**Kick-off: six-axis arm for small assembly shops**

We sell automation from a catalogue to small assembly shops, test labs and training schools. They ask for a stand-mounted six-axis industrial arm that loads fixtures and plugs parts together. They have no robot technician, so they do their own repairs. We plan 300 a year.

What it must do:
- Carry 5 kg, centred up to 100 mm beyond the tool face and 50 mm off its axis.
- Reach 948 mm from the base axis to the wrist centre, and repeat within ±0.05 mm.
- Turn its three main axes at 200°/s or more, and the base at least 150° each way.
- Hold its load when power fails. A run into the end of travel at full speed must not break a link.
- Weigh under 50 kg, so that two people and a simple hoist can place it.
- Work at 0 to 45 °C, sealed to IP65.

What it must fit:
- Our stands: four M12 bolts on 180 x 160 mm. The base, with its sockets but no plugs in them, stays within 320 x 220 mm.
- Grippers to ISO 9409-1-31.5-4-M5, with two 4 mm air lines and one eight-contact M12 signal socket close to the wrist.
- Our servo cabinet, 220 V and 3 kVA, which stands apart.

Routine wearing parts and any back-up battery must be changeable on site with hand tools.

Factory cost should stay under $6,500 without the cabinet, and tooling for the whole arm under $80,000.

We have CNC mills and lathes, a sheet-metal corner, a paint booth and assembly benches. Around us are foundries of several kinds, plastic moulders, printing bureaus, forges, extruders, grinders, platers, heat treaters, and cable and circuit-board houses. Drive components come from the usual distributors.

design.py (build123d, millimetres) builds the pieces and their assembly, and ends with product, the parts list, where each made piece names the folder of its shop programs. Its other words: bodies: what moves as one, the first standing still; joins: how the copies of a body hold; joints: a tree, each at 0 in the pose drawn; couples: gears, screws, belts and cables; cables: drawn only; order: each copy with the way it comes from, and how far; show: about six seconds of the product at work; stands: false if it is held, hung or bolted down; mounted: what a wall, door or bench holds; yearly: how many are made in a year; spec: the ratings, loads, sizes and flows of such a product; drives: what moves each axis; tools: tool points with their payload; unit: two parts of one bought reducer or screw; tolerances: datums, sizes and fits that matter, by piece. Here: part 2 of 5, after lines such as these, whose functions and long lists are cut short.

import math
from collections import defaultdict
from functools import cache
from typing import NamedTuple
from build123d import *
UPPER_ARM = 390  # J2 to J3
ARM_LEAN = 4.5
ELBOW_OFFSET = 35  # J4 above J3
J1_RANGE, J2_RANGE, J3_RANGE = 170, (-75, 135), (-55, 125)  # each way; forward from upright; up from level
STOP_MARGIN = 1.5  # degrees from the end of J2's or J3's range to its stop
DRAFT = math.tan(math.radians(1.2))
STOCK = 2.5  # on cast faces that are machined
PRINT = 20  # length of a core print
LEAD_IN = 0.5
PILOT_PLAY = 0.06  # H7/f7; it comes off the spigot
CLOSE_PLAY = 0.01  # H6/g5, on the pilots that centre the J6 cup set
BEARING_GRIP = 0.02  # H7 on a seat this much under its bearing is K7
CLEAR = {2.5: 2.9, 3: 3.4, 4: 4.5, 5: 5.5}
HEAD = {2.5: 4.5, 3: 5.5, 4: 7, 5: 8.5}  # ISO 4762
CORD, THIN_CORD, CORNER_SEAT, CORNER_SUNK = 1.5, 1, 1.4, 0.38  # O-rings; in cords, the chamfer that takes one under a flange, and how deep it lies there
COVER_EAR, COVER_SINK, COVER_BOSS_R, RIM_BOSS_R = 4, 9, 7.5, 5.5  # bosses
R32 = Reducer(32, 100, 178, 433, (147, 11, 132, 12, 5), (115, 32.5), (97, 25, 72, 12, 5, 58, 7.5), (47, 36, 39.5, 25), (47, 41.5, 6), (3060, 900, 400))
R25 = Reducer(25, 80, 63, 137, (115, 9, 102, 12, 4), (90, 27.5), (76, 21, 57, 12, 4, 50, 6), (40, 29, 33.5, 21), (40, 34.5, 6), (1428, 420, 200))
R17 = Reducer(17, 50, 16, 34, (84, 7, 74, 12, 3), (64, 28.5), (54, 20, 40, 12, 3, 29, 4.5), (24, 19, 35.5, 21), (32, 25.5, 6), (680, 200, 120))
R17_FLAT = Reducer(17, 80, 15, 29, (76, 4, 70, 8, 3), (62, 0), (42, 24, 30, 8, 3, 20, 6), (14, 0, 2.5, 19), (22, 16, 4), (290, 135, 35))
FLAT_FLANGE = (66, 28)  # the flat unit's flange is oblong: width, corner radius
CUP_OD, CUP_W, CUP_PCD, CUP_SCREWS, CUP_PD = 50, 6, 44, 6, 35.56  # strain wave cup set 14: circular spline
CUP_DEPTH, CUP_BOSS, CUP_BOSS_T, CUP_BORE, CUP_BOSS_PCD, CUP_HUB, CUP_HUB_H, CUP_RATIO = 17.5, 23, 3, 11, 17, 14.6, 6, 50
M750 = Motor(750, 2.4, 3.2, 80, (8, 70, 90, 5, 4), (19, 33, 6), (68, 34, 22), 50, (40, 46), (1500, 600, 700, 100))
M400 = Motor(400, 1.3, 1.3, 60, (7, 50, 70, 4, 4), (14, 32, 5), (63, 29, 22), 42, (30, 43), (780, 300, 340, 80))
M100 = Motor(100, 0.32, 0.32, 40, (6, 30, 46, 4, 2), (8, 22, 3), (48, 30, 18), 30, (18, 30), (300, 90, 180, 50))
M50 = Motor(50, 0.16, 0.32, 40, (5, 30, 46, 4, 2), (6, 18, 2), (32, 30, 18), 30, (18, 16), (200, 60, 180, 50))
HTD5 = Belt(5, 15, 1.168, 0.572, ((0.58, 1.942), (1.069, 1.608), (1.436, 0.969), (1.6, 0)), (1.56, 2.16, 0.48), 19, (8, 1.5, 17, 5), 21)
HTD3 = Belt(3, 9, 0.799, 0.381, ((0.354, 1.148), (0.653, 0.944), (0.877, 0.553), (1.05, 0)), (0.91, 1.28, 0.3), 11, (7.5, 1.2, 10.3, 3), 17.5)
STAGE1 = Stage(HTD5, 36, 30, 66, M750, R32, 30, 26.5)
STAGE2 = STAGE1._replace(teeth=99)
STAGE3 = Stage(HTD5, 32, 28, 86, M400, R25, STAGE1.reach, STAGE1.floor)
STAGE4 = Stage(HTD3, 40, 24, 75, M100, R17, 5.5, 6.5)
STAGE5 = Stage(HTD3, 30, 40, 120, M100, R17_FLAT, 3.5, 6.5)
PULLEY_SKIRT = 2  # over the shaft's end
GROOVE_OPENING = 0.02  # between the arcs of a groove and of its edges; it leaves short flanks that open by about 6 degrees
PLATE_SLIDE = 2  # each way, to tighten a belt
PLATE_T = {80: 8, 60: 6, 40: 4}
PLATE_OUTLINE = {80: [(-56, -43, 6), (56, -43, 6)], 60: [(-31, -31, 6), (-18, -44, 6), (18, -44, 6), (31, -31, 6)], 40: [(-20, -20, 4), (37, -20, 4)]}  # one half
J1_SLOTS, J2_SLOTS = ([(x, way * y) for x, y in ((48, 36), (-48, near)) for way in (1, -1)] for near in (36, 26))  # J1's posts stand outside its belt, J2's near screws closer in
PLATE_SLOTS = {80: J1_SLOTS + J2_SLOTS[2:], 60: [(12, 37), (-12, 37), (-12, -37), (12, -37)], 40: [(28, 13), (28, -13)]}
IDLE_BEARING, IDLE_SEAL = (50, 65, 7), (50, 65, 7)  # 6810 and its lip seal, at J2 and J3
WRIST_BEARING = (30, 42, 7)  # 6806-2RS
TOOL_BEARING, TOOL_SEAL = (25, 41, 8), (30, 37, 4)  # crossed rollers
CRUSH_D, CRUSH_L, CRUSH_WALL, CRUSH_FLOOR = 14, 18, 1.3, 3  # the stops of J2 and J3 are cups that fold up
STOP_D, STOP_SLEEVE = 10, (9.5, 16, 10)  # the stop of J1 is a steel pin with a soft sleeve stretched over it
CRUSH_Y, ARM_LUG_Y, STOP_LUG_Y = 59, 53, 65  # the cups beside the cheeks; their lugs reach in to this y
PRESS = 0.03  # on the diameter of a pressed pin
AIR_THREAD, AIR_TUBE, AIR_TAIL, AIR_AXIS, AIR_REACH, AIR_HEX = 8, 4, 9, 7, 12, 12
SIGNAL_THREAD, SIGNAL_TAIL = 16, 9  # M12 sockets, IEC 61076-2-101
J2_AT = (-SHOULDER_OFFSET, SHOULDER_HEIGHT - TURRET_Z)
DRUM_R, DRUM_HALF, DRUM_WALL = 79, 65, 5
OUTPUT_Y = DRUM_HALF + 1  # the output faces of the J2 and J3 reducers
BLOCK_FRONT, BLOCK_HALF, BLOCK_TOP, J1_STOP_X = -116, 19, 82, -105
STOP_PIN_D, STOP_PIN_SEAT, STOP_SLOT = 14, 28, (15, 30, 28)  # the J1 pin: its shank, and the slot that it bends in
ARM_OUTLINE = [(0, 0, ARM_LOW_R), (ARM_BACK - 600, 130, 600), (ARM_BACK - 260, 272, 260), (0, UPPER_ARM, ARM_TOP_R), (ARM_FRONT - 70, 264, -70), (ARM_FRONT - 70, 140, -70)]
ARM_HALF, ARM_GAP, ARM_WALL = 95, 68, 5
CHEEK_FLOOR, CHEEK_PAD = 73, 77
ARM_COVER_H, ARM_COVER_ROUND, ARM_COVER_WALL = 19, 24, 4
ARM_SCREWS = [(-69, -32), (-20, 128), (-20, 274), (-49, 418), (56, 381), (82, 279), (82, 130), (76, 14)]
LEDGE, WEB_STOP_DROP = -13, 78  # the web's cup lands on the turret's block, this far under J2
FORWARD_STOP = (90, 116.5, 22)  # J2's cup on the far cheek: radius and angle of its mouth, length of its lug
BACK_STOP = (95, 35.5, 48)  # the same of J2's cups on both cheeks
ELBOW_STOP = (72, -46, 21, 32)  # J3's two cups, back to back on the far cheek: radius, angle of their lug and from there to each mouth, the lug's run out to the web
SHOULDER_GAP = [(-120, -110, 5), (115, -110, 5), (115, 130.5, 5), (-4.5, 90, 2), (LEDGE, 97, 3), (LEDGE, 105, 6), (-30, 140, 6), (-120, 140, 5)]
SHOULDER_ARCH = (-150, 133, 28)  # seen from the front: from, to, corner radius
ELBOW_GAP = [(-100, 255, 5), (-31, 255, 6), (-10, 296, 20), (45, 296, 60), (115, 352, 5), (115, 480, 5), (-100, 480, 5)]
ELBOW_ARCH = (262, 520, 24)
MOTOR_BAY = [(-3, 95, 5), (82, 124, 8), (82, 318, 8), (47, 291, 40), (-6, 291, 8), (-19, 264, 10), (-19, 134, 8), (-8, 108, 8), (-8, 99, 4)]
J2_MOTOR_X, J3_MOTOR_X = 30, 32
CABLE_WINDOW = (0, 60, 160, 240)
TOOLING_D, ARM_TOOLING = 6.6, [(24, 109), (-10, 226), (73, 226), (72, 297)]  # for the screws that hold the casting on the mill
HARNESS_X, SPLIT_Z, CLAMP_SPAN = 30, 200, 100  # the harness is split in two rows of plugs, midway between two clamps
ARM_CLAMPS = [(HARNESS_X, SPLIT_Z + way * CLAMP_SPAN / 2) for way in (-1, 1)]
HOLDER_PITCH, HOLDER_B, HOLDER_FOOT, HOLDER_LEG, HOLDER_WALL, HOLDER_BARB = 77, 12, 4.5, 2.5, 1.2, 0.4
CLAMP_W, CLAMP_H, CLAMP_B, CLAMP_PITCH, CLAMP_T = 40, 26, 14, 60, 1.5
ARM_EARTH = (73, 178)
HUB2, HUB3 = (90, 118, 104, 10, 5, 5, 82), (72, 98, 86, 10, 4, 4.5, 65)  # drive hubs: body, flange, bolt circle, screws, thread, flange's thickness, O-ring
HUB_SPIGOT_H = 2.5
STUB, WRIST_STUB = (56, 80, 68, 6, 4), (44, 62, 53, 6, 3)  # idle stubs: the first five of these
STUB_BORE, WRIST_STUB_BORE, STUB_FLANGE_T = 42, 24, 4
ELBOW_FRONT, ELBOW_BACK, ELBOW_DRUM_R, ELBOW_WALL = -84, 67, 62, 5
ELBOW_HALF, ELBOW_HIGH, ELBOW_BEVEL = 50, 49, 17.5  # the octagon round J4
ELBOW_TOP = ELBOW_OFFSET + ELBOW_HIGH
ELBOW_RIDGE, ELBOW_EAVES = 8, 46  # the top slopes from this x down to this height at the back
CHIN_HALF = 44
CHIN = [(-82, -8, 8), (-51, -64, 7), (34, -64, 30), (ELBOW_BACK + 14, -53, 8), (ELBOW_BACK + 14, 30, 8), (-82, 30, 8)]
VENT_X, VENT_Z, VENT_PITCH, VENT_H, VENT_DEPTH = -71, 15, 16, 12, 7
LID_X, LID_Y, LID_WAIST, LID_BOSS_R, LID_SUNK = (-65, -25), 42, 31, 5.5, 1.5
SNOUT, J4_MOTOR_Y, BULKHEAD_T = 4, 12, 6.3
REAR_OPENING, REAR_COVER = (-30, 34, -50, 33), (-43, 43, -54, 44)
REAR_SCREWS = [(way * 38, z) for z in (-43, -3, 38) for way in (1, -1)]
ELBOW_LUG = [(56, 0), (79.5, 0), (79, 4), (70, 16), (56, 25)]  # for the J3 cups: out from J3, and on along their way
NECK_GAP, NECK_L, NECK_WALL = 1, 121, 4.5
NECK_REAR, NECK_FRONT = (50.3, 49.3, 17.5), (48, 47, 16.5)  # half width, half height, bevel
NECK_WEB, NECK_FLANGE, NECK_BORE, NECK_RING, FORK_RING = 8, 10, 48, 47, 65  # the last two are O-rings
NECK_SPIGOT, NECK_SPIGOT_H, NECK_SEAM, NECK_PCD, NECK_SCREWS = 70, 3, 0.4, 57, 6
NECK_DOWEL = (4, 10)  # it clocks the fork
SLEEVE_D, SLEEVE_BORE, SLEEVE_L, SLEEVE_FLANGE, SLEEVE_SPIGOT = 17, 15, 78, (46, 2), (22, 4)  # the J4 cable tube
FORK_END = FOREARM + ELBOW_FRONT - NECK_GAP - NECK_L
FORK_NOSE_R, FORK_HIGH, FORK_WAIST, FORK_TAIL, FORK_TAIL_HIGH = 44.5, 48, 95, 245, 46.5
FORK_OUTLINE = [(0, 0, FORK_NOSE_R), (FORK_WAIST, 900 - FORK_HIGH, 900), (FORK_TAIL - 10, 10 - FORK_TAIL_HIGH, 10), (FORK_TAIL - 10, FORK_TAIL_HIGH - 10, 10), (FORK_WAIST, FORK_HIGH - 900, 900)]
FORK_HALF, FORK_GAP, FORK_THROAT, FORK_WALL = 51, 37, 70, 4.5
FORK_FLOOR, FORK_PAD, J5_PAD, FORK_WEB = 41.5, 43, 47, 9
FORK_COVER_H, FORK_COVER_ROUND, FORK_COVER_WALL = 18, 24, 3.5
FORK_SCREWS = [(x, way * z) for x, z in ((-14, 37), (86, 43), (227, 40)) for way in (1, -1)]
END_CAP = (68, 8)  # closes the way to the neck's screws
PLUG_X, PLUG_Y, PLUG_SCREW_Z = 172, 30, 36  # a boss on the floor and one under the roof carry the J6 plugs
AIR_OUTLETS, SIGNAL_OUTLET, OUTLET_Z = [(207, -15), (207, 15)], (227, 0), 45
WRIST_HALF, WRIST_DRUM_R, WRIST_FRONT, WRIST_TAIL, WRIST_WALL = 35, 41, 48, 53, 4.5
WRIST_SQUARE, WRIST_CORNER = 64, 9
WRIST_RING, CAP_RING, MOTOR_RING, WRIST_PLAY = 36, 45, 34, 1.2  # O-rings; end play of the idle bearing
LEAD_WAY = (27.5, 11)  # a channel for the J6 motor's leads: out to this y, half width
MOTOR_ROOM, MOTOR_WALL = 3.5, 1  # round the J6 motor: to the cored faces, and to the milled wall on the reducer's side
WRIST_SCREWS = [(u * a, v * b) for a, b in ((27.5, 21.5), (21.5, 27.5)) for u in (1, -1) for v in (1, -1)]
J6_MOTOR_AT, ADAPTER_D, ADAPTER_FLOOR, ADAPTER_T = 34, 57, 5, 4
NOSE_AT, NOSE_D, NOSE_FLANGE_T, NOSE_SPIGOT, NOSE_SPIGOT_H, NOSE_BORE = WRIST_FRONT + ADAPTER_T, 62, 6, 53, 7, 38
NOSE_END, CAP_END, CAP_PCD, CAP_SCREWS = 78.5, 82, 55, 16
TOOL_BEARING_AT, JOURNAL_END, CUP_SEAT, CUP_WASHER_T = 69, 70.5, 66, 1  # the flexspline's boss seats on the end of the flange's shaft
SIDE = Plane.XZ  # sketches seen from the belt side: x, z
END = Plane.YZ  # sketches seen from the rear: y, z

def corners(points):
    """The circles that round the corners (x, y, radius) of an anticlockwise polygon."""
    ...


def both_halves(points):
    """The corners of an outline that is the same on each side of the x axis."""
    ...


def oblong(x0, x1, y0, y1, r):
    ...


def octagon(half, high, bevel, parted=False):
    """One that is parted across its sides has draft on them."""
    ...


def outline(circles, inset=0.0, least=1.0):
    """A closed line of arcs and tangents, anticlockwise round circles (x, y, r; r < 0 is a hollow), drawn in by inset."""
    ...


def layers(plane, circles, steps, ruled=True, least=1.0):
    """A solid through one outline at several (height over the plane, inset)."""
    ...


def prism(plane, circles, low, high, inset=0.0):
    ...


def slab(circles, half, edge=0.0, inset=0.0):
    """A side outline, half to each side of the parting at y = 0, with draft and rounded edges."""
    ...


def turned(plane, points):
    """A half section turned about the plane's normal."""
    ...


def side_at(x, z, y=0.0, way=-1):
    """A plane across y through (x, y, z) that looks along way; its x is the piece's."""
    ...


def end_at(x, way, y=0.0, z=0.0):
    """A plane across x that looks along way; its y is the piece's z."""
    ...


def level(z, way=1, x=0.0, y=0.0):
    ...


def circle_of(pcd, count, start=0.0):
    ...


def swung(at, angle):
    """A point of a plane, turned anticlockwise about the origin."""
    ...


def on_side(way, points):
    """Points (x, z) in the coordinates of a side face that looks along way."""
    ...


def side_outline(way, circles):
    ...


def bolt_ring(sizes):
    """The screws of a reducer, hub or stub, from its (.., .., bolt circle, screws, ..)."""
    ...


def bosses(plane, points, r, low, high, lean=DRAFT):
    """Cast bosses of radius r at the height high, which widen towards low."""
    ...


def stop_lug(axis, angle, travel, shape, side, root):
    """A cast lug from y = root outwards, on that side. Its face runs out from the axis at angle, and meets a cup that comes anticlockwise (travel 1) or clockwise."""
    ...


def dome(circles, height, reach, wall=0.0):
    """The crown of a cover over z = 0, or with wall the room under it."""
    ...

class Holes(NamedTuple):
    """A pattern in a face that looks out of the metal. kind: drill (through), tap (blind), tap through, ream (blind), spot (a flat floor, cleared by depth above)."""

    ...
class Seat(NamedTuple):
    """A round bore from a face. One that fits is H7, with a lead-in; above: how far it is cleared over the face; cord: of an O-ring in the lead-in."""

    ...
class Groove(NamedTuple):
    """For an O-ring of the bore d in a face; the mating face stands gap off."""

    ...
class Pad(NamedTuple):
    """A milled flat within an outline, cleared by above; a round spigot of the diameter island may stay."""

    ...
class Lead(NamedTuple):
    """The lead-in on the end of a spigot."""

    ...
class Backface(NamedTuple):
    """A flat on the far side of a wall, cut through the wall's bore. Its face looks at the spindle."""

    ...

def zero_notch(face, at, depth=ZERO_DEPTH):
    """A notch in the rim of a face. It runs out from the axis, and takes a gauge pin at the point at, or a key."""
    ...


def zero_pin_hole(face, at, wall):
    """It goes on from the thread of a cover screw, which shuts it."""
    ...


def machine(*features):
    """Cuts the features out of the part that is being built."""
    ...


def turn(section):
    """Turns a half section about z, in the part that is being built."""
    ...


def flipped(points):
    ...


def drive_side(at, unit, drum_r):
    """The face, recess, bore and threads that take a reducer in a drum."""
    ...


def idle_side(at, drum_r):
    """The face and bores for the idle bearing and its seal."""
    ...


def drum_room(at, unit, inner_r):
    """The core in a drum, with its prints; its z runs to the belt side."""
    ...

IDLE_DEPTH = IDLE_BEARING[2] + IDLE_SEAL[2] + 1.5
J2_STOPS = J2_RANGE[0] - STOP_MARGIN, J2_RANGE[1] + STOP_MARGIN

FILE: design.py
# A run-in at full speed, reach and load brings 107 J. The pin yields at 11 kN and has 12 mm to bend through, 130 J; it is then drawn and replaced.
# The drive's peak torque, 3.2 kN here, leaves it straight.
STOP_PIN_END, STOP_PIN_TOP = -STOP_SLEEVE[2] - 0.5, STOP_SLOT[2] + STOP_PIN_SEAT
STOP_PIN_SECTION = [(0, STOP_PIN_END), (STOP_D / 2, STOP_PIN_END, LEAD_IN), (STOP_D / 2, 0), ((STOP_PIN_D + PRESS) / 2, STOP_SLOT[2]), ((STOP_PIN_D + PRESS) / 2, STOP_PIN_TOP, LEAD_IN), (0, STOP_PIN_TOP)]


def make_stop_pin():
    """z = 0 lies in the turret's lower face. The taper spreads the bend over the pin's free length."""
    with BuildPart() as pin:
        turn(STOP_PIN_SECTION)
    return pin.part


# ================================================================ upper arm
ARM_BELT_Y = -(OUTPUT_Y + STAGE2.reach)
MOTOR_DECK_Y = ARM_BELT_Y + HTD5.reach
J2_MOTOR_AT = (J2_MOTOR_X, math.sqrt(STAGE2.centres**2 - J2_MOTOR_X**2))
J3_MOTOR_AT = (J3_MOTOR_X, UPPER_ARM - math.sqrt(STAGE3.centres**2 - J3_MOTOR_X**2))
J2_MOTOR, J3_MOTOR = (side_at(*at, MOTOR_DECK_Y).rotated((0, -90, 0)) for at in (J2_MOTOR_AT, J3_MOTOR_AT))


def cheek_seat(at, way, y, sizes, wall, cord=CORD):
    """The pad, bore and threads in a cheek for a hub or stub."""
    face = side_at(*at, way * y, way)
    return Pad(face, [(0, 0, sizes[1] / 2 + 1.5)], 2 * STOCK), Seat(face, sizes[0], wall + 1, True, cord=cord), Holes(face, bolt_ring(sizes), sizes[4], wall + 0.5, "tap through")


CHEEK_SEATS = {(joint, way): cheek_seat((0, z), way, CHEEK_PAD, sizes, CHEEK_PAD - ARM_GAP) for joint, z, hub in ((2, 0, HUB2), (3, UPPER_ARM, HUB3)) for way, sizes in ((-1, hub), (1, STUB))}
ARM_RIMS = {way: Pad(side_at(0, 0, way * ARM_HALF, way), side_outline(way, [(x, z, r + 8) for x, z, r in ARM_OUTLINE]), 2 * STOCK) for way in (-1, 1)}
ARM_RIM_TAPS = {way: Holes(ARM_RIMS[way].face, on_side(way, ARM_SCREWS), 4, 8.5, "tap") for way in (-1, 1)}
MOTOR_TAPS = [Holes(J2_MOTOR, J2_SLOTS, 5, 8.5, "tap"), Holes(J3_MOTOR, PLATE_SLOTS[60], 4, 8.5, "tap")]
MOTOR_SPOTS = [Holes(taps.face, taps.points, 14, 2 * STOCK, "spot") for taps in MOTOR_TAPS]
CLAMP_SPOTS = Holes(side_at(0, 0, CHEEK_PAD, 1), on_side(1, [(x + way * CLAMP_PITCH / 2, z) for x, z in ARM_CLAMPS for way in (-1, 1)]), 14, 2 * STOCK, "spot")
CLAMP_TAPS = Holes(CLAMP_SPOTS.face, CLAMP_SPOTS.points, 4, 6, "tap")
HOLDER_SPOTS = CLAMP_SPOTS._replace(points=on_side(1, [(HARNESS_X + way * HOLDER_PITCH / 2, SPLIT_Z) for way in (-1, 1)]))
HOLDER_TAPS = CLAMP_TAPS._replace(points=HOLDER_SPOTS.points)
ARM_ZEROS = [zero_pin_hole(ARM_RIMS[1].face, at, ARM_HALF - ARM_GAP) for at in on_side(1, [ARM_SCREWS[-1], ARM_SCREWS[4]])]
MOTOR_WINDOWS = [
    Pad(face.offset(-15), oblong(-half - PLATE_SLIDE, half + PLATE_SLIDE, -half, half, 8.5), 16 + STOCK)
    for face, half in ((J2_MOTOR, M750.frame / 2 + 1), (J3_MOTOR, M400.frame / 2 + 1))
]
ARM_EARTH_TAP = Holes(side_at(*ARM_EARTH, CHEEK_FLOOR, 1), [(0, 0)], 4, CHEEK_FLOOR - ARM_GAP + 0.5, "tap through")
TOOLING_HOLES = [Holes(side_at(0, 0, way * CHEEK_FLOOR, way), on_side(way, ARM_TOOLING), TOOLING_D, CHEEK_FLOOR - ARM_GAP + 0.5) for way in (-1, 1)]


# A run-in at full speed with the rated load brings 132 J at J2 and, at its 300 degrees a second, about 60 J at J3, with the arm's weight counted in. A cup folds at 8.5 kN through 10 mm, 85 J, and is then replaced.
# Two cups stop J2 within 5.3 degrees forwards and 4.7 backwards, and one stops J3 within 5.6; the links meet only after that. Peak torque and weight, 2.8 kN a cup, leave it whole.
CRUSH_SECTION = [(CRUSH_D / 2 - CRUSH_WALL, CRUSH_L), (CRUSH_D / 2, CRUSH_L, 0.3), (CRUSH_D / 2, 0), (CLEAR[4] / 2, 0), (CLEAR[4] / 2, CRUSH_FLOOR), (CRUSH_D / 2 - CRUSH_WALL, CRUSH_FLOOR)]


def make_crush_cup():
    """z = 0 seats on its lug; a button screw goes through its floor."""
    with BuildPart() as cup:
        turn(CRUSH_SECTION)
    return cup.part


class Stop(NamedTuple):
    """A cup inside the cheek on that side. Its mouth lies at radius and angle from the axis at z, and comes anticlockwise (travel 1) or clockwise."""

    z: float
    radius: float
    angle: float
    travel: int
    side: int = 1

    def point(self, out, back):
        """(x, z), out from the cup's axis and back from its seat."""
        x, z = swung((self.radius + out, -self.travel * (CRUSH_L + back)), self.angle)
        return x, self.z + z

    def edge(self, back=0.0, out=CRUSH_D / 2 + 2):
        """Two corners of its lug, outwards."""
        return [(*self.point(-CRUSH_D / 2 - 1, back), 1.5), (*self.point(out, back), 1.5)]

    @property
    def face(self):
        (x, z), way = self.point(0, 0), swung((0, self.travel), self.angle)
        return Plane((x, self.side * CRUSH_Y, z), x_dir=(0, 1, 0), z_dir=(way[0], 0, way[1]))

    def lug(self, far_edge):
        """Cast on the cheek, from the cup's seat back into the web."""
        points = far_edge + self.edge(out=ELBOW_STOP[3] if self.z else CRUSH_D / 2 + 2)[::-1]
        return prism(side_at(0, 0, 0, self.side), side_outline(self.side, corners(points[:: self.travel])), ARM_LUG_Y, ARM_GAP + 1)


FORWARD_CUP, BACK_CUPS = Stop(0, *FORWARD_STOP[:2], 1), [Stop(0, *BACK_STOP[:2], -1, side) for side in (-1, 1)]
ELBOW_CUPS = {way: Stop(UPPER_ARM, ELBOW_STOP[0], ELBOW_STOP[1] + way * ELBOW_STOP[2], way) for way in (-1, 1)}
WEB_SEAT = swung((BLOCK_FRONT - BLOCK_HALF * DRAFT - J2_AT[0] - CRUSH_L, -WEB_STOP_DROP), -J2_STOPS[1])  # so that it lands square
WEB_FACE = end_at(WEB_SEAT[0], 1, 0, WEB_SEAT[1]).rotated((0, J2_STOPS[1], 0))
CRUSH_TAPS = [Holes(face, [(0, 0)], 4, 6.5, "tap") for face in (WEB_FACE, *(cup.face for cup in (FORWARD_CUP, *BACK_CUPS, *ELBOW_CUPS.values())))]


@cache
def arm_skin():
    return slab(ARM_OUTLINE, ARM_HALF + STOCK, inset=STOCK * DRAFT)


def arm_gap(side, arch):
    """The core between the cheeks at one end."""
    return prism(SIDE, corners(side), -ARM_GAP - 5, ARM_GAP + 5) & prism(END, oblong(-ARM_GAP, ARM_GAP, *arch), -150, 150)


def arm_pocket(way):
    """The core for the room under one cover, with its print."""
    face, rim = side_at(0, 0, 0, way), ARM_HALF + STOCK
    with BuildPart() as core:
        add(layers(face, side_outline(way, ARM_OUTLINE), [(CHEEK_FLOOR, ARM_WALL + 0.5), (rim, ARM_WALL - 0.1), (rim + PRINT, ARM_WALL + 0.5)]))
        add(bosses(face, on_side(way, ARM_SCREWS), RIM_BOSS_R, CHEEK_FLOOR - 1, rim), mode=Mode.SUBTRACT)
        for joint, z in ((2, 0), (3, UPPER_ARM)):
            pad, bore, _ = CHEEK_SEATS[joint, way]
            add(bosses(face, on_side(way, [(0, z)]), pad.circles[0][2] - 2, CHEEK_FLOOR - 1, CHEEK_PAD + 2, 0.1), mode=Mode.SUBTRACT)
            add(bosses(face, on_side(way, [(0, z)]), bore.d / 2 - 2.5, CHEEK_PAD + 3, ARM_GAP))
        if way < 0:
            for spots, window in zip(MOTOR_SPOTS, MOTOR_WINDOWS):
                add(bosses(spots.face, spots.points, 5.5, -3, 2, 0.1), mode=Mode.SUBTRACT)
                add(prism(spots.face, window.circles, ARM_GAP + MOTOR_DECK_Y, 3, 2))
        else:
            add(bosses(face, CLAMP_SPOTS.points + HOLDER_SPOTS.points, 5.5, CHEEK_FLOOR - 1, CHEEK_PAD + 2, 0.1), mode=Mode.SUBTRACT)
    return core.part


@cache
def arm_cores():
    with BuildPart() as bay:
        add(prism(SIDE, corners(MOTOR_BAY), -ARM_GAP, ARM_GAP))
        for taps in MOTOR_TAPS:
            add(bosses(taps.face, taps.points, 5.5, -5, -14, 0.1), mode=Mode.SUBTRACT)
        add(turned(WEB_FACE, [(0, -12), (6, -12), (7, -5), (CRUSH_D + 1, -5), (CRUSH_D + 1, CRUSH_L), (0, CRUSH_L)]), mode=Mode.SUBTRACT)
        add(prism(SIDE, oblong(*CABLE_WINDOW, 14), -CHEEK_FLOOR - 1, 0))
        add(arm_pocket(1))
    with BuildPart() as shoulder:
        add(arm_gap(SHOULDER_GAP, SHOULDER_ARCH))
        add(bosses(WEB_FACE, [(0, 0)], CRUSH_D / 2 + 3.5, CRUSH_L, 0, 0.1))  # room for the web's cup to fold in
        add([FORWARD_CUP.lug(FORWARD_CUP.edge(FORWARD_STOP[2])), *(cup.lug(cup.edge(BACK_STOP[2])) for cup in BACK_CUPS)], mode=Mode.SUBTRACT)
        add(bosses(MOTOR_TAPS[0].face, MOTOR_TAPS[0].points, 5.5, -5, -14, 0.1), mode=Mode.SUBTRACT)
    elbow = arm_gap(ELBOW_GAP, ELBOW_ARCH) - ELBOW_CUPS[1].lug(ELBOW_CUPS[-1].edge(out=ELBOW_STOP[3]))
    return [bay.part, arm_pocket(-1), shoulder.part, elbow]


def make_upper_arm():
    with BuildPart() as arm:
        add(arm_skin())
        for core in arm_cores():
            add(core, mode=Mode.SUBTRACT)
        machine(*ARM_RIMS.values(), *(seat[0] for seat in CHEEK_SEATS.values()), *MOTOR_SPOTS, CLAMP_SPOTS, HOLDER_SPOTS, *TOOLING_HOLES)
        machine(*MOTOR_WINDOWS, *ARM_ZEROS)
        machine(*(feature for seat in CHEEK_SEATS.values() for feature in seat[1:]), *ARM_RIM_TAPS.values(), *MOTOR_TAPS, CLAMP_TAPS, HOLDER_TAPS, ARM_EARTH_TAP, *CRUSH_TAPS)
    return arm.part


# ================================================================ side covers: origin under J2 or J5, in the rim's face
class Cover(NamedTuple):
    circles: list
    screws: list
    height: float
    reach: float
    wall: float

    @property
    def rim(self):
        return Pad(level(0, -1), [(x, -y, r + 8) for x, y, r in self.circles[::-1]], 3 * STOCK)

    @property
    def holes(self):
        return Holes(level(0, -1), flipped(self.screws), CLEAR[4], COVER_EAR + 0.5)

    @property
    def sinks(self):
        return Holes(level(COVER_EAR), self.screws, COVER_SINK, self.height, "spot")

    def skin(self):
        return dome(self.circles, self.height, self.reach).split(level(-STOCK))

    def room(self):
        return dome(self.circles, self.height, self.reach, self.wall).cut(*bosses(Plane.XY, self.screws, COVER_BOSS_R, self.height, -3 * STOCK, 0.04))

    def machined(self):
        with BuildPart() as cover:
            add(self.skin())
            add(self.room(), mode=Mode.SUBTRACT)
            machine(self.rim, self.sinks)
            machine(self.holes)
        return cover.part


BELT_COVER, CABLE_COVER = (Cover(side_outline(way, ARM_OUTLINE), on_side(way, ARM_SCREWS), ARM_COVER_H, ARM_COVER_ROUND, ARM_COVER_WALL) for way in (-1, 1))
FOREARM_COVER = Cover(FORK_OUTLINE, FORK_SCREWS, FORK_COVER_H, FORK_COVER_ROUND, FORK_COVER_WALL)


def make_belt_cover():
    return BELT_COVER.machined()


def make_cable_cover():
    return CABLE_COVER.machined()  # the belt cover's mirror image


def make_forearm_cover():
    return FOREARM_COVER.machined()


# ================================================================ elbow housing
J3_DRIVE_SIDE, J3_IDLE_SIDE = drive_side((0, 0), R25, ELBOW_DRUM_R), idle_side((0, 0), ELBOW_DRUM_R)
ELBOW_FACE = Pad(end_at(ELBOW_FRONT, -1, 0, ELBOW_OFFSET), oblong(-ELBOW_HALF - 16, ELBOW_HALF + 16, -ELBOW_HIGH - 16, ELBOW_HIGH + 16, 11), SNOUT + 2 * STOCK, R17.flange[0])
J4_SEAT = Pad(ELBOW_FACE.face.offset(SNOUT), [(0, 0, R17.flange[0] / 2 + 6)], 2 * STOCK)
J4_BORE = Seat(J4_SEAT.face, R17.body[0], 14, True, cord=THIN_CORD)
J4_FLANGE_TAPS = Holes(J4_SEAT.face, bolt_ring(R17.flange), 3, 8, "tap")
J4_BELT_X = J4_SEAT.face.origin.X + R17.shaft[2] + STAGE4.reach
J4_MOTOR_Z = ELBOW_OFFSET - math.sqrt(STAGE4.centres**2 - J4_MOTOR_Y**2)
J4_MOTOR = Plane((J4_BELT_X + HTD3.reach, J4_MOTOR_Y, J4_MOTOR_Z), x_dir=(0, 0, 1), z_dir=(-1, 0, 0))
BULKHEAD_PAD = Pad(end_at(J4_MOTOR.origin.X - PLATE_T[40], 1, J4_MOTOR_Y, J4_MOTOR_Z), oblong(-21.5, 21.5, 16, 40, 10.5), 2 * STOCK)
BULKHEAD_TAPS = Holes(BULKHEAD_PAD.face, [(y, x) for x, y in PLATE_SLOTS[40]], 4, BULKHEAD_T + 0.5, "tap through")
LID_SEAT = Pad(level(ELBOW_TOP - LID_SUNK), oblong(LID_X[0] - LID_BOSS_R - 1, LID_X[1] + LID_BOSS_R + 1, -LID_Y - 17, LID_Y + 17, 9), 5)
LID_TAPS = Holes(LID_SEAT.face, [(x, y) for x in LID_X for y in (-LID_Y, 0, LID_Y)], 4, 6.5, "tap")
LID_OPENING = Pad(LID_SEAT.face.offset(-13), oblong(LID_X[0] + 7, LID_X[1] - 7, -25, 25, 7), 14)
REAR_FACE = Pad(end_at(ELBOW_BACK, 1), oblong(-ELBOW_HALF - 12, ELBOW_HALF + 12, -70, ELBOW_EAVES + 14, 11), 3 * STOCK)
REAR_TAPS = Holes(REAR_FACE.face, REAR_SCREWS, 4, 6.5, "tap")
J3_STOPS = {-1: J3_RANGE[0] - STOP_MARGIN, 1: J3_RANGE[1] + STOP_MARGIN}
J3_ZERO = zero_notch(J3_IDLE_SIDE[0].face, *on_side(1, [(ARM_SCREWS[4][0], ARM_SCREWS[4][1] - UPPER_ARM)]))  # a pin goes in through the far cheek when the forearm is square to the arm
J4_ZERO_R = ELBOW_HALF - 1
ELBOW_ZERO = zero_notch(ELBOW_FACE.face, (-J4_ZERO_R, 0))  # a key goes into this notch and the neck's at J4 = 0


def elbow_side(inset=0.0):
    back = ELBOW_BACK + 2
    slope = (ELBOW_TOP - ELBOW_EAVES) / (ELBOW_BACK - ELBOW_RIDGE)
    points = [(ELBOW_FRONT - 2, -90, 3), (back, -90, 3), (back, ELBOW_EAVES - 2 * slope, 1.5), (ELBOW_RIDGE - 30, ELBOW_TOP + 30 * slope, 3), (ELBOW_FRONT - 2, ELBOW_TOP + 30 * slope, 3)]
    return prism(SIDE, corners(points), -56, 56, inset) if inset else slab(corners(points), 56)

def elbow_section(inset=0.0):
    side = [(ELBOW_HALF - ELBOW_BEVEL, -ELBOW_HIGH, 4), (ELBOW_HALF, ELBOW_BEVEL - ELBOW_HIGH, 4), (ELBOW_HALF, ELBOW_HIGH - ELBOW_BEVEL, 4), (ELBOW_HALF - ELBOW_BEVEL, ELBOW_HIGH, 4)]
    crown = ELBOW_HIGH + (ELBOW_HALF - ELBOW_BEVEL) * DRAFT
    points = [(0, -crown, 100), *side, (0, crown, 100), *((-y, z, r) for y, z, r in side[::-1])]
    return prism(END, corners([(y, z + ELBOW_OFFSET, r) for y, z, r in points]), ELBOW_FRONT - 10, ELBOW_BACK + 10, inset)


@cache
def elbow_skin():
    half = DRUM_HALF + STOCK
    with BuildPart() as skin:
        add(elbow_section())
        add(slab(corners(CHIN), CHIN_HALF, 5, 0.5))
        add(elbow_side(), mode=Mode.INTERSECT)
        for x in LID_X:
            rib = layers(Plane.XY, oblong(x - LID_BOSS_R, x + LID_BOSS_R, -LID_Y - LID_BOSS_R, LID_Y + LID_BOSS_R, LID_BOSS_R - 0.5), [(ELBOW_TOP - 20, -0.5), (ELBOW_TOP + 5, 0)])
            add(rib & slab(oblong(-100, 0, 0, ELBOW_TOP - 0.8, 3), LID_Y + 8))
        for way in (1, -1):
            vents = [oblong(VENT_X, -20, z - VENT_H / 2, z + VENT_H / 2, 2) for z in range(VENT_Z, VENT_Z + 3 * VENT_PITCH, VENT_PITCH)]
            add([layers(SIDE, vent, [(way * (ELBOW_HALF - VENT_DEPTH), 0.5), (way * (ELBOW_HALF + 1), 0)]) for vent in vents], mode=Mode.SUBTRACT)
            add(bosses(SIDE, [(0, 0)], ELBOW_DRUM_R, way * 30, way * half))
            add(stop_lug((0, 0), ELBOW_CUPS[way].angle + J3_STOPS[way] - ARM_LEAN, way, ELBOW_LUG, 1, ELBOW_HALF - ELBOW_BEVEL))
        add(Solid.make_cylinder(R17.flange[0] / 2 + STOCK, 15, ELBOW_FACE.face.offset(-5)) & slab(oblong(ELBOW_FRONT - SNOUT - 2, 0, -50, 120, 3), 50))
    return skin.part


@cache
def elbow_cores():
    wall = BULKHEAD_PAD.face
    with BuildPart() as core:
        add(elbow_section(ELBOW_WALL + 0.5))
        add(slab(corners(CHIN), CHIN_HALF - ELBOW_WALL, 3, ELBOW_WALL))
        add(elbow_side(ELBOW_WALL), mode=Mode.INTERSECT)
        add(prism(SIDE, oblong(ELBOW_FRONT + 9, ELBOW_BACK - 11, -100, 100, 3), -60, 60), mode=Mode.INTERSECT)
        for way in (1, -1):  # behind the vents
            add(prism(SIDE, oblong(-100, -30, 2, VENT_Z + 2 * VENT_PITCH + 11, 5), way * (ELBOW_HALF - VENT_DEPTH - 4.5), way * 60), mode=Mode.SUBTRACT)
        add(Solid.make_cylinder(ELBOW_DRUM_R + 1, 40, side_at(0, 0, R25.output[1] - OUTPUT_Y + 10)), mode=Mode.SUBTRACT)
        add(drum_room((0, 0), R25, ELBOW_DRUM_R - ELBOW_WALL))
        add(bosses(J4_SEAT.face, [(0, 0)], R17.body[0] / 2 - 2, -20, STOCK + PRINT, 0))
        add(prism(END, oblong(*REAR_OPENING, 6), ELBOW_BACK - 20, ELBOW_BACK + STOCK + PRINT))
        add([prism(level(0), oblong(x - 6, x + 6, -70, 70, 3), ELBOW_TOP - 12.5, 100) for x in LID_X], mode=Mode.SUBTRACT)
        add(prism(wall, oblong(-24, 50, -45, 36, 4), -BULKHEAD_T, -1), mode=Mode.SUBTRACT)
        add(prism(wall, oblong(-19.5, 19.5, 20, 35, 6), -2, 2), mode=Mode.SUBTRACT)
        add(prism(wall, oblong(-16, 16, -16 - PLATE_SLIDE, 16 + PLATE_SLIDE, 15), -BULKHEAD_T - 2, 4))
    return [core.part]


def make_elbow_housing():
    with BuildPart() as elbow:
        add(elbow_skin())
        add(elbow_cores(), mode=Mode.SUBTRACT)
        machine(ELBOW_FACE, J3_DRIVE_SIDE[0], J3_IDLE_SIDE[0], LID_SEAT, REAR_FACE, BULKHEAD_PAD)
        machine(J4_SEAT, J3_DRIVE_SIDE[1], J3_IDLE_SIDE[1], LID_OPENING, J3_ZERO, ELBOW_ZERO)
        machine(J4_BORE, J4_FLANGE_TAPS, *J3_DRIVE_SIDE[2:], J3_IDLE_SIDE[2], LID_TAPS, REAR_TAPS, BULKHEAD_TAPS)
    return elbow.part


# ================================================================ neck
J4_OUTPUT_Z = SNOUT + R17.output[1] - NECK_GAP
NECK_REAR_FACE = Pad(level(0, -1), oblong(-62, 62, -62, 62, 11), 2 * STOCK)
NECK_RECESS = Seat(level(0, -1), R17.flange[0] + 3, J4_OUTPUT_Z - 2)
NECK_PILOT = Seat(level(J4_OUTPUT_Z - 2, -1), R17.output[0], 2, True)
SHAFT_RELIEF = Seat(level(J4_OUTPUT_Z, -1), R17.shaft[0] + 3, 2.5)
NECK_GROOVE = Groove(SHAFT_RELIEF.face, NECK_RING)
NECK_WEB_BORE = Seat(SHAFT_RELIEF.face, SLEEVE_SPIGOT[0], NECK_WEB + 3)  # H7, for the cable tube
NECK_ZERO = zero_notch(NECK_REAR_FACE.face, (-J4_ZERO_R, 0))
NECK_WEB_HOLES = Holes(level(J4_OUTPUT_Z, -1), bolt_ring(R17.output), CLEAR[3], NECK_WEB + 3)
NECK_SHOULDER = Pad(level(NECK_L - NECK_SEAM), oblong(-62, 62, -62, 62, 11), NECK_SPIGOT_H + 2 * STOCK, NECK_SPIGOT - PILOT_PLAY)
NECK_SPIGOT_FACE = Pad(level(NECK_L + NECK_SPIGOT_H), [(0, 0, NECK_SPIGOT / 2 + 6)], 2 * STOCK)
NECK_LEAD = Lead(NECK_SPIGOT_FACE.face, NECK_SHOULDER.island)
NECK_MOUTH = Seat(NECK_SPIGOT_FACE.face, NECK_BORE, NECK_FLANGE + NECK_SPIGOT_H + 1)
NECK_WEB_FACE = Pad(level(J4_OUTPUT_Z + NECK_WEB), [(0, 0, NECK_BORE / 2 - 0.5)], 2 * STOCK)
NECK_TAPS = Holes(NECK_SPIGOT_FACE.face, circle_of(NECK_PCD, NECK_SCREWS), 5, NECK_FLANGE + NECK_SPIGOT_H + 0.5, "tap through")
NECK_DOWEL_HOLE = Holes(NECK_SPIGOT_FACE.face, [(0, NECK_PCD / 2)], NECK_DOWEL[0], NECK_DOWEL[1] - 4, "ream")


def neck_taper(low, high, wall=0.0):
    """The octagon between two heights."""
    sizes = [[rear + (front - rear) * z / NECK_L for rear, front in zip(NECK_REAR, NECK_FRONT)] for z in (low, high)]
    return Solid.make_loft([level(z) * outline(octagon(*size), wall, 3) for z, size in zip((low, high), sizes)], True)


@cache
def neck_skin():
    with BuildPart() as skin:
        add(neck_taper(-STOCK, NECK_L + 2))
        add(bosses(Plane.XY, [(0, 0)], NECK_SPIGOT / 2 + 2, NECK_L, NECK_L + NECK_SPIGOT_H + 2))
    return skin.part


@cache
def neck_cores():
    recess, web, mouth = NECK_RECESS.d / 2 - 2, NECK_WEB_BORE.d / 2 - 1.5, NECK_BORE / 2 - 2
    with BuildPart() as core:
        add(neck_taper(J4_OUTPUT_Z + NECK_WEB - 0.5, NECK_L - NECK_FLANGE, NECK_WALL))
        add(bosses(Plane.XY, [(0, 0)], NECK_BORE / 2 - 2, J4_OUTPUT_Z, J4_OUTPUT_Z + NECK_WEB + 2, 0.1), mode=Mode.SUBTRACT)
        top = NECK_L + NECK_SPIGOT_H + PRINT
        add(turned(Plane.XY, [(0, -STOCK - PRINT), (recess - 0.6, -STOCK - PRINT), (recess, -STOCK), (recess - 0.5, J4_OUTPUT_Z - 4), (web, J4_OUTPUT_Z - 4), (web, 60), (mouth, 60), (mouth, NECK_L), (mouth - 0.6, top), (0, top)]))
    return [core.part]


def make_neck():
    with BuildPart() as neck:
        add(neck_skin())
        add(neck_cores(), mode=Mode.SUBTRACT)
        machine(NECK_REAR_FACE, NECK_SHOULDER, NECK_WEB_FACE)
        machine(NECK_RECESS, NECK_SPIGOT_FACE, NECK_ZERO)
        machine(NECK_PILOT, NECK_LEAD, NECK_MOUTH, NECK_TAPS, NECK_DOWEL_HOLE)
        machine(SHAFT_RELIEF, NECK_GROOVE, NECK_WEB_BORE, NECK_WEB_HOLES)
    return neck.part


# ================================================================ forearm fork
J5_BELT_Y = -(J5_PAD + R17_FLAT.flange[1] + R17_FLAT.shaft[2] + STAGE5.reach)
J5_MOTOR = side_at(STAGE5.centres, 0, J5_BELT_Y + HTD3.reach)
FORK_RIMS = {way: Pad(side_at(0, 0, way * FORK_HALF, way), [(x, z, r + 8) for x, z, r in FORK_OUTLINE], 3 * STOCK) for way in (-1, 1)}
FORK_RIM_TAPS = {way: Holes(FORK_RIMS[way].face, FORK_SCREWS, 4, 8.5, "tap") for way in (-1, 1)}
J5_FLANGE = oblong(-R17_FLAT.flange[0] / 2, R17_FLAT.flange[0] / 2, -FLAT_FLANGE[0] / 2, FLAT_FLANGE[0] / 2, FLAT_FLANGE[1])
J5_FACE = side_at(0, 0, -J5_PAD)
J5_SEATS = {
    -1: (
        Pad(J5_FACE, [(x, z, r + 0.5) for x, z, r in J5_FLANGE], 3 * STOCK),
        Seat(J5_FACE, R17_FLAT.body[0], J5_PAD - FORK_GAP + 1, True, cord=THIN_CORD),
        Holes(J5_FACE, bolt_ring(R17_FLAT.flange), R17_FLAT.flange[4], J5_PAD - FORK_GAP + 0.5, "tap through"),
    ),
    1: cheek_seat((0, 0), 1, FORK_PAD, WRIST_STUB, FORK_PAD - FORK_GAP, THIN_CORD),
}
FORK_ZERO = zero_pin_hole(FORK_RIMS[1].face, FORK_SCREWS[0], FORK_HALF - FORK_GAP)
PLUG_TAPS = Holes(side_at(PLUG_X, 0, PLUG_Y, 1), [(0, way * PLUG_SCREW_Z) for way in (-1, 1)], 4, 8, "tap")
J5_MOTOR_PAD = Pad(J5_MOTOR, oblong(14, 44, -25, 25, 9), 2 * STOCK)
J5_MOTOR_TAPS = Holes(J5_MOTOR, PLATE_SLOTS[40], 4, 7, "tap through")
FORK_FACE = Pad(end_at(FORK_END, 1), oblong(-62, 62, -62, 62, 11), 3 * STOCK)
FORK_PILOT = Seat(FORK_FACE.face, NECK_SPIGOT, NECK_SPIGOT_H, True)
FORK_BORE = Seat(FORK_FACE.face.offset(-NECK_SPIGOT_H), NECK_BORE - 2, FORK_WEB + 3)
FORK_GROOVE = Groove(FORK_BORE.face, FORK_RING)
FORK_HOLES = Holes(FORK_BORE.face, circle_of(NECK_PCD, NECK_SCREWS), CLEAR[5], FORK_WEB + 2)
FORK_DOWEL_HOLE = NECK_DOWEL_HOLE._replace(face=FORK_BORE.face, depth=NECK_DOWEL[1] - NECK_DOWEL_HOLE.depth + 1)
FORK_INSIDE = Backface(FORK_BORE.face.offset(-FORK_WEB), NECK_PCD + 12, FORK_BORE.d)
END_CAP_SEAT = Seat(end_at(FORK_THROAT, -1), END_CAP[0], END_CAP[1] + 2, above=2)
OUTLET_PAD = Pad(level(OUTLET_Z), oblong(185, 240, -24, 24, 9), 5)
AIR_TAPS = Holes(OUTLET_PAD.face, AIR_OUTLETS, AIR_THREAD, 8, "tap through")
SIGNAL_TAP = Holes(OUTLET_PAD.face, [SIGNAL_OUTLET], SIGNAL_THREAD, 8, "tap through")


@cache
def fork_skin():
    with BuildPart() as skin:
        add(prism(SIDE, FORK_OUTLINE, -FORK_HALF - 9, FORK_HALF + 9))
        sides = oblong(-100, FORK_END + 40, -FORK_HALF - 2, FORK_HALF + 2, 5)
        add(layers(Plane.XY, sides, [(-FORK_HIGH - 2, 0), (0, -(FORK_HIGH + 2) * DRAFT), (FORK_HIGH + 2, 0)]), mode=Mode.INTERSECT)
        rows = ((FORK_TAIL - 14, (FORK_HALF - 1.2, FORK_TAIL_HIGH - 0.3, 5)), (FORK_TAIL + 1, (FORK_HALF - 1.2, FORK_TAIL_HIGH - 0.2, 6)), (FORK_END + 3.5, NECK_FRONT))
        tail = Solid.make_loft([END.offset(x) * outline(octagon(*sizes, parted=True)) for x, sizes in rows], True)
        add(tail & layers(Plane.XY, oblong(0, FORK_END + 2, -70, 70, 5), [(-50, 0), (0, -50 * DRAFT), (50, 0)]))
        add(layers(Plane.XY, oblong(-80, FORK_THROAT, -FORK_GAP, FORK_GAP, 2), [(-50, -0.9), (0, 0), (50, -0.9)]), mode=Mode.SUBTRACT)
    return skin.part


@cache
def fork_cores():
    deck, web = J5_MOTOR.origin.Y, FORK_INSIDE.face.origin.X
    with BuildPart() as core:
        add(prism(SIDE, FORK_OUTLINE, -FORK_HALF - STOCK - PRINT, FORK_HALF + STOCK + PRINT, FORK_WALL))
        add(prism(level(0), oblong(-90, FORK_THROAT + END_CAP[1] + 1, -FORK_FLOOR, FORK_FLOOR, 3), -60, 60), mode=Mode.SUBTRACT)
        add(prism(SIDE, oblong(0, FORK_END, -60, 60, 3), -deck - 6, -deck - 1.5), mode=Mode.SUBTRACT)
        add(prism(J5_MOTOR, oblong(18, 40, -21, 21, 6), -6.5, 2), mode=Mode.SUBTRACT)
        add(prism(J5_MOTOR, oblong(-21 - PLATE_SLIDE, 21 + PLATE_SLIDE, -21, 21, 5), -8, 4))
        add(Solid.make_loft([END.offset(x) * outline(octagon(*sizes), FORK_WALL + 0.5, 3) for x, sizes in ((FORK_TAIL - 10, (FORK_HALF - 2, FORK_TAIL_HIGH, 9)), (web - 2, NECK_FRONT))], True))
        add(prism(level(0), oblong(181, 244, -28, 28, 12), OUTLET_Z - 7, 60), mode=Mode.SUBTRACT)
        for way in (-1, 1):
            face = side_at(0, 0, 0, way)
            add(bosses(face, FORK_SCREWS, RIM_BOSS_R, FORK_GAP - 2, FORK_HALF + STOCK + 1, 0), mode=Mode.SUBTRACT)
            add(bosses(face, [(0, 0)], *((31, FORK_GAP, FORK_PAD + 2) if way > 0 else (FORK_NOSE_R - 3, FORK_GAP, J5_PAD + 2)), 0), mode=Mode.SUBTRACT)
            add(prism(PLUG_TAPS.face, oblong(-5, 5, way * (PLUG_SCREW_Z + 3) - 8, way * (PLUG_SCREW_Z + 3) + 8, 4.5), -13, 0), mode=Mode.SUBTRACT)
            add(bosses(face, [(0, 0)], J5_SEATS[way][1].d / 2 - 2, FORK_GAP - 2, J5_PAD + 3, 0))
        add(bosses(END, [(0, 0)], END_CAP[0] / 2 - 2, FORK_THROAT - PRINT, FORK_THROAT + 15, 0))
        add(bosses(END, [(0, 0)], FORK_BORE.d / 2 - 2, web - 10, FORK_END + STOCK + PRINT, 0))
    return [core.part]


def make_forearm_fork():
    with BuildPart() as fork:
        add(fork_skin())
        add(fork_cores(), mode=Mode.SUBTRACT)
        machine(*FORK_RIMS.values(), FORK_FACE, FORK_INSIDE, OUTLET_PAD, J5_MOTOR_PAD, END_CAP_SEAT)
        machine(FORK_PILOT, *(seat[0] for seat in J5_SEATS.values()))
        machine(FORK_BORE, FORK_GROOVE, FORK_HOLES, *(feature for seat in J5_SEATS.values() for feature in seat[1:]), *FORK_RIM_TAPS.values(), J5_MOTOR_TAPS, AIR_TAPS, SIGNAL_TAP)
        machine(FORK_ZERO, FORK_DOWEL_HOLE, PLUG_TAPS)
    return fork.part


# ================================================================ wrist body
J5_OUTPUT_Y = J5_PAD + R17_FLAT.flange[1] - R17_FLAT.output[1]
WRIST_RECESS = Seat(side_at(0, 0, -WRIST_HALF), R17_FLAT.body[0] + 1.5, WRIST_HALF - J5_OUTPUT_Y - 2, above=1)
WRIST_PILOT = Seat(side_at(0, 0, -J5_OUTPUT_Y - 2), R17_FLAT.output[0], 2, True)
WRIST_HOLES = Holes(side_at(0, 0, -J5_OUTPUT_Y), bolt_ring(R17_FLAT.output), CLEAR[3], 4)
WRIST_GROOVE = Groove(WRIST_HOLES.face, WRIST_RING)
WRIST_SINKS = Holes(side_at(0, 0, 3 - J5_OUTPUT_Y, 1), WRIST_HOLES.points, 6.5, 5, "spot")
WRIST_IDLE_FACE = Pad(side_at(0, 0, WRIST_HALF - 0.5, 1), [(0, 0, WRIST_BEARING[1] / 2 + 4)], 3)
WRIST_BEARING_SEAT = Seat(WRIST_IDLE_FACE.face, WRIST_BEARING[1] - BEARING_GRIP, WRIST_BEARING[2] + 0.5, True)
WRIST_IDLE_BORE = Seat(WRIST_IDLE_FACE.face.offset(-WRIST_BEARING_SEAT.depth), WRIST_BEARING[1] - 4, 6)
WRIST_FACE = Pad(end_at(-WRIST_FRONT, -1), oblong(-48, 48, -48, 48, 11), 2 * STOCK)
WRIST_MOUTH = Seat(WRIST_FACE.face, ADAPTER_D, WRIST_FRONT - J6_MOTOR_AT + 0.5, True, cord=THIN_CORD)
WRIST_TAPS = Holes(WRIST_FACE.face, WRIST_SCREWS, 3, 7, "tap")
MOTOR_END = sum(M50.lengths[:2]) - J6_MOTOR_AT  # of the J6 motor's square frame
MOTOR_SIDE = Pad(end_at(MOTOR_END + 2, -1), oblong(2, M50.frame / 2 + MOTOR_WALL, -M50.frame / 2 - MOTOR_ROOM + 0.5, M50.frame / 2 + MOTOR_ROOM - 0.5, 8), MOTOR_END + 2 + J6_MOTOR_AT)
J5_ZERO = zero_notch(side_at(0, 0, WRIST_HALF, 1), FORK_ZERO.points[0], 6)  # a pin goes in through the far cheek at J5 = 0


@cache
def wrist_skin():
    half, front = WRIST_SQUARE / 2, -WRIST_FRONT - 12
    side = [(front, 12.5 - half, 10), (0, -0.5, WRIST_DRUM_R - 0.5), (WRIST_TAIL - 12, -16, 12), (WRIST_TAIL - 12, 16, 12), (0, 0.5, WRIST_DRUM_R - 0.5), (front, half - 12.5, 10)]
    with BuildPart() as skin:
        add(slab(side, WRIST_HALF, 8))
        add(bosses(WRIST_IDLE_FACE.face, [(0, 0)], WRIST_IDLE_FACE.circles[0][2] - 0.5, -1, 2))
        add(slab(oblong(-WRIST_FRONT - 2, 90, -60, 60, 3), 40), mode=Mode.INTERSECT)
    return skin.part


@cache
def wrist_cores():
    half, wall = M50.frame / 2 + MOTOR_ROOM, M50.frame / 2 + MOTOR_WALL
    with BuildPart() as core:
        add(bosses(END, [(0, 0)], ADAPTER_D / 2 - 2, -WRIST_FRONT - STOCK - PRINT, -J6_MOTOR_AT, 0))
        add(prism(END, oblong(2 - wall, half, -half, half, 5), -J6_MOTOR_AT, MOTOR_END + 3))
        add(prism(END, oblong(-wall, half + 1.5, 1 - half, half - 1, 5), MOTOR_END + 1, WRIST_TAIL - WRIST_WALL))
        add(turned(SIDE, [(0, wall - 2), (WRIST_DRUM_R - 6, wall - 2, 5), (WRIST_DRUM_R - 6, -half, 5), (0, -half)]))
        add(bosses(side_at(0, 0, 0, 1), [(0, 0)], WRIST_IDLE_BORE.d / 2 - 2.5, 0, WRIST_HALF + PRINT))
        add(prism(END, oblong(0, LEAD_WAY[0], -LEAD_WAY[1], LEAD_WAY[1], 4), -J6_MOTOR_AT, WRIST_TAIL - 12))
    return [core.part]


def make_wrist_body():
    with BuildPart() as wrist:
        add(wrist_skin())
        add(wrist_cores(), mode=Mode.SUBTRACT)
        machine(WRIST_RECESS, WRIST_IDLE_FACE, WRIST_FACE, WRIST_SINKS)
        machine(WRIST_PILOT, WRIST_BEARING_SEAT, WRIST_MOUTH, WRIST_TAPS)
        machine(WRIST_HOLES, WRIST_GROOVE, WRIST_IDLE_BORE, J5_ZERO, MOTOR_SIDE)
    return wrist.part


# ================================================================ drive hubs and idle stubs: z = 0 seats on the cheek
def hub_section(sizes, unit):
    body, flange, foot = (sizes[0] - PILOT_PLAY) / 2, sizes[1] / 2, OUTPUT_Y - CHEEK_PAD
    spigot, bore = (unit.output[5] - PILOT_PLAY) / 2, unit.output[5] / 2 - 2
    top = [(bore, sizes[5], LEAD_IN), (flange, sizes[5], LEAD_IN), (flange, 0, LEAD_IN)]
    return top + [(body, 0), (body, foot, LEAD_IN), (spigot, foot), (spigot, foot - HUB_SPIGOT_H, LEAD_IN), (bore, foot - HUB_SPIGOT_H, LEAD_IN)]


def hub_holes(sizes, unit):
    """For the screws into the cheek, and into the reducer's output."""
    t = sizes[5]
    return Holes(level(t), bolt_ring(sizes), CLEAR[sizes[4]], t), Holes(level(t), bolt_ring(unit.output), CLEAR[unit.output[4]], t + CHEEK_PAD - OUTPUT_Y)


def hub_groove(sizes):
    return Groove(level(OUTPUT_Y - CHEEK_PAD, -1), sizes[6])


def drive_hub(sizes, unit):
    with BuildPart() as hub:
        turn(hub_section(sizes, unit))
        machine(*hub_holes(sizes, unit), hub_groove(sizes))
    return hub.part


def make_shoulder_hub():
    return drive_hub(HUB2, R32)


def make_elbow_hub():
    return drive_hub(HUB3, R25)


def stub_section(sizes, bore, journal, cheek, length, collar=0.0):
    """A collar, down to that depth, stands before the bearing's inner ring."""
    body, flange = (sizes[0] - PILOT_PLAY) / 2, sizes[1] / 2
    top = [(bore / 2, STUB_FLANGE_T, 1.5), (flange, STUB_FLANGE_T, LEAD_IN), (flange, 0, LEAD_IN)]
    shoulder = [(journal / 2 + 1.5, -cheek), (journal / 2 + 1.5, -collar), (journal / 2, -collar)] if collar else [(journal / 2, -cheek)]
    return top + [(body, 0), (body, -cheek, LEAD_IN), *shoulder, (journal / 2, -length, 1), (bore / 2, -length, 1)]


def stub_holes(sizes):
    return Holes(level(STUB_FLANGE_T), bolt_ring(sizes), CLEAR[sizes[4]], STUB_FLANGE_T)


IDLE_STUB = stub_section(STUB, STUB_BORE, IDLE_BEARING[0], CHEEK_PAD - ARM_GAP, CHEEK_PAD - DRUM_HALF + IDLE_DEPTH + 1)
WRIST_BEARING_DEPTH = FORK_PAD - WRIST_IDLE_BORE.face.origin.Y
SMALL_STUB = stub_section(WRIST_STUB, WRIST_STUB_BORE, WRIST_BEARING[0], FORK_PAD - FORK_GAP, WRIST_BEARING_DEPTH + 0.5, WRIST_BEARING_DEPTH - WRIST_BEARING[2] - WRIST_PLAY)


def make_idle_stub():
    with BuildPart() as stub:
        turn(IDLE_STUB)
        machine(stub_holes(STUB))
    return stub.part


def make_wrist_stub():
    with BuildPart() as stub:
        turn(SMALL_STUB)
        machine(stub_holes(WRIST_STUB))
    return stub.part


# ================================================================ reducer pulleys: z = 0 seats on the input shaft
def pulley_tip(belt, teeth):
    """The radius over the teeth."""
    return teeth * belt.pitch / math.tau - belt.land


def toothed_outline(belt, teeth):
    """Round grooves with rounded edges, the first on the x axis."""
    (radius, depth, edge), tip = belt.groove, pulley_tip(belt, teeth)
    mouth = math.degrees(math.asin((radius + edge + GROOVE_OPENING) / (tip - edge)))
    groove = [(tip - edge, -mouth, edge), (tip - depth + radius, 0, -radius), (tip - edge, mouth, edge)]
    return outline([(*swung((out, 0), 360 * k / teeth + angle), r) for k in range(teeth) for out, angle, r in groove], 0, edge)


def toothed_span(stage):
    return stage.reach - stage.belt.face / 2, stage.reach + stage.belt.face / 2


def pulley_section(stage):
    """What is turned of the toothed bar."""
    tip, (low, high) = pulley_tip(stage.belt, stage.large), toothed_span(stage)
    shaft, bore, well = stage.reducer.drive[0] / 2, max(stage.reducer.shaft[1], 8) / 2, (stage.reducer.drive[1] + HEAD[3]) / 2 + 0.4
    neck, beyond = min(shaft + 2, round(tip - stage.belt.groove[1] - 0.15, 1)), math.ceil(tip + 0.5)
    outside = [(well, high), (beyond, high), (beyond, low)] + [(neck, low), (neck, -PULLEY_SKIRT)] * (low > -PULLEY_SKIRT)
    return outside + [(shaft + PILOT_PLAY / 2, -PULLEY_SKIRT, 0.3), (shaft + PILOT_PLAY / 2, 0), (bore, 0), (bore, stage.floor), (well, stage.floor)]


def pulley_holes(stage):
    return Holes(level(stage.floor), circle_of(*stage.reducer.drive[1:]), CLEAR[3], stage.floor)


def reducer_pulley(stage):
    with BuildPart() as pulley:
        turn(pulley_section(stage))
        extrude(Face(toothed_outline(stage.belt, stage.large)), amount=toothed_span(stage)[1] + 1, both=True, mode=Mode.INTERSECT)
        machine(pulley_holes(stage))
    return pulley.part


def make_main_pulley():
    return reducer_pulley(STAGE1)


def make_j3_pulley():
    return reducer_pulley(STAGE3)


def make_j4_pulley():
    return reducer_pulley(STAGE4)


def make_j5_pulley():
    return reducer_pulley(STAGE5)


# ================================================================ motor plates: z = 0 seats on the motor, the slots run along x
def motor_screws(motor):
    return circle_of(motor.flange[2], motor.flange[4], 45)


def plate_features(motor):
    """The bore for the motor's pilot, and the threads for its screws."""
    t = PLATE_T[motor.frame]
    return Seat(level(0, -1), motor.flange[1], t + 0.5, True), Holes(level(0, -1), flipped(motor_screws(motor)), motor.flange[3], t, "tap through")


def motor_plate(motor):
    with BuildPart() as plate:
        with BuildSketch():
            add(Face(outline(both_halves(PLATE_OUTLINE[motor.frame]))))
            with Locations(*PLATE_SLOTS[motor.frame]):
                SlotCenterToCenter(2 * PLATE_SLIDE, CLEAR[motor.flange[3]], mode=Mode.SUBTRACT)
        extrude(amount=PLATE_T[motor.frame])
        machine(*plate_features(motor))
    return plate.part


def make_large_motor_plate():
    return motor_plate(M750)


def make_j3_motor_plate():
    return motor_plate(M400)


def make_small_motor_plate():
    return motor_plate(M100)


# ================================================================ J6: z counts from the wrist centre
SPLINE_AT = CUP_SEAT - CUP_DEPTH  # the circular spline's seat
BEARING_END = TOOL_BEARING_AT + TOOL_BEARING[2]
SQUARE = oblong(-WRIST_SQUARE / 2, WRIST_SQUARE / 2, -WRIST_SQUARE / 2, WRIST_SQUARE / 2, WRIST_CORNER)
SQUARE_R = math.ceil(math.sqrt(2) * (WRIST_SQUARE / 2 - WRIST_CORNER) + WRIST_CORNER)  # as turned, before the flats are milled
ADAPTER_MOUTH = Seat(level(NOSE_AT), NOSE_SPIGOT, NOSE_SPIGOT_H, True, cord=THIN_CORD)
ADAPTER_SECTION = [
    *((NOSE_SPIGOT / 2, NOSE_AT, ADAPTER_MOUTH.lead), (SQUARE_R, NOSE_AT), (SQUARE_R, WRIST_FRONT), ((ADAPTER_D - PILOT_PLAY) / 2, WRIST_FRONT)),
    *(((ADAPTER_D - PILOT_PLAY) / 2, J6_MOTOR_AT, LEAD_IN), (M50.flange[1] / 2, J6_MOTOR_AT, LEAD_IN)),
    *((M50.flange[1] / 2, J6_MOTOR_AT + ADAPTER_FLOOR), (NOSE_SPIGOT / 2, J6_MOTOR_AT + ADAPTER_FLOOR)),
]
ADAPTER_HOLES = Holes(level(NOSE_AT), WRIST_SCREWS, CLEAR[3], ADAPTER_T)
ADAPTER_TAPS = Holes(level(J6_MOTOR_AT + ADAPTER_FLOOR), motor_screws(M50), M50.flange[3], ADAPTER_FLOOR, "tap through")
MOTOR_GROOVE = Groove(level(J6_MOTOR_AT, -1), MOTOR_RING)

NOSE_SECTION = [
    *((TOOL_BEARING[1] / 2, NOSE_END, LEAD_IN), (NOSE_D / 2, NOSE_END, LEAD_IN), (NOSE_D / 2, NOSE_AT + NOSE_FLANGE_T), (SQUARE_R, NOSE_AT + NOSE_FLANGE_T)),
    *((SQUARE_R, NOSE_AT), ((NOSE_SPIGOT - CLOSE_PLAY) / 2, NOSE_AT), ((NOSE_SPIGOT - CLOSE_PLAY) / 2, NOSE_AT - NOSE_SPIGOT_H, LEAD_IN)),
    *((CUP_OD / 2, NOSE_AT - NOSE_SPIGOT_H, 0.3), (CUP_OD / 2, SPLINE_AT), (NOSE_BORE / 2, SPLINE_AT), (NOSE_BORE / 2, TOOL_BEARING_AT), (TOOL_BEARING[1] / 2, TOOL_BEARING_AT)),
]
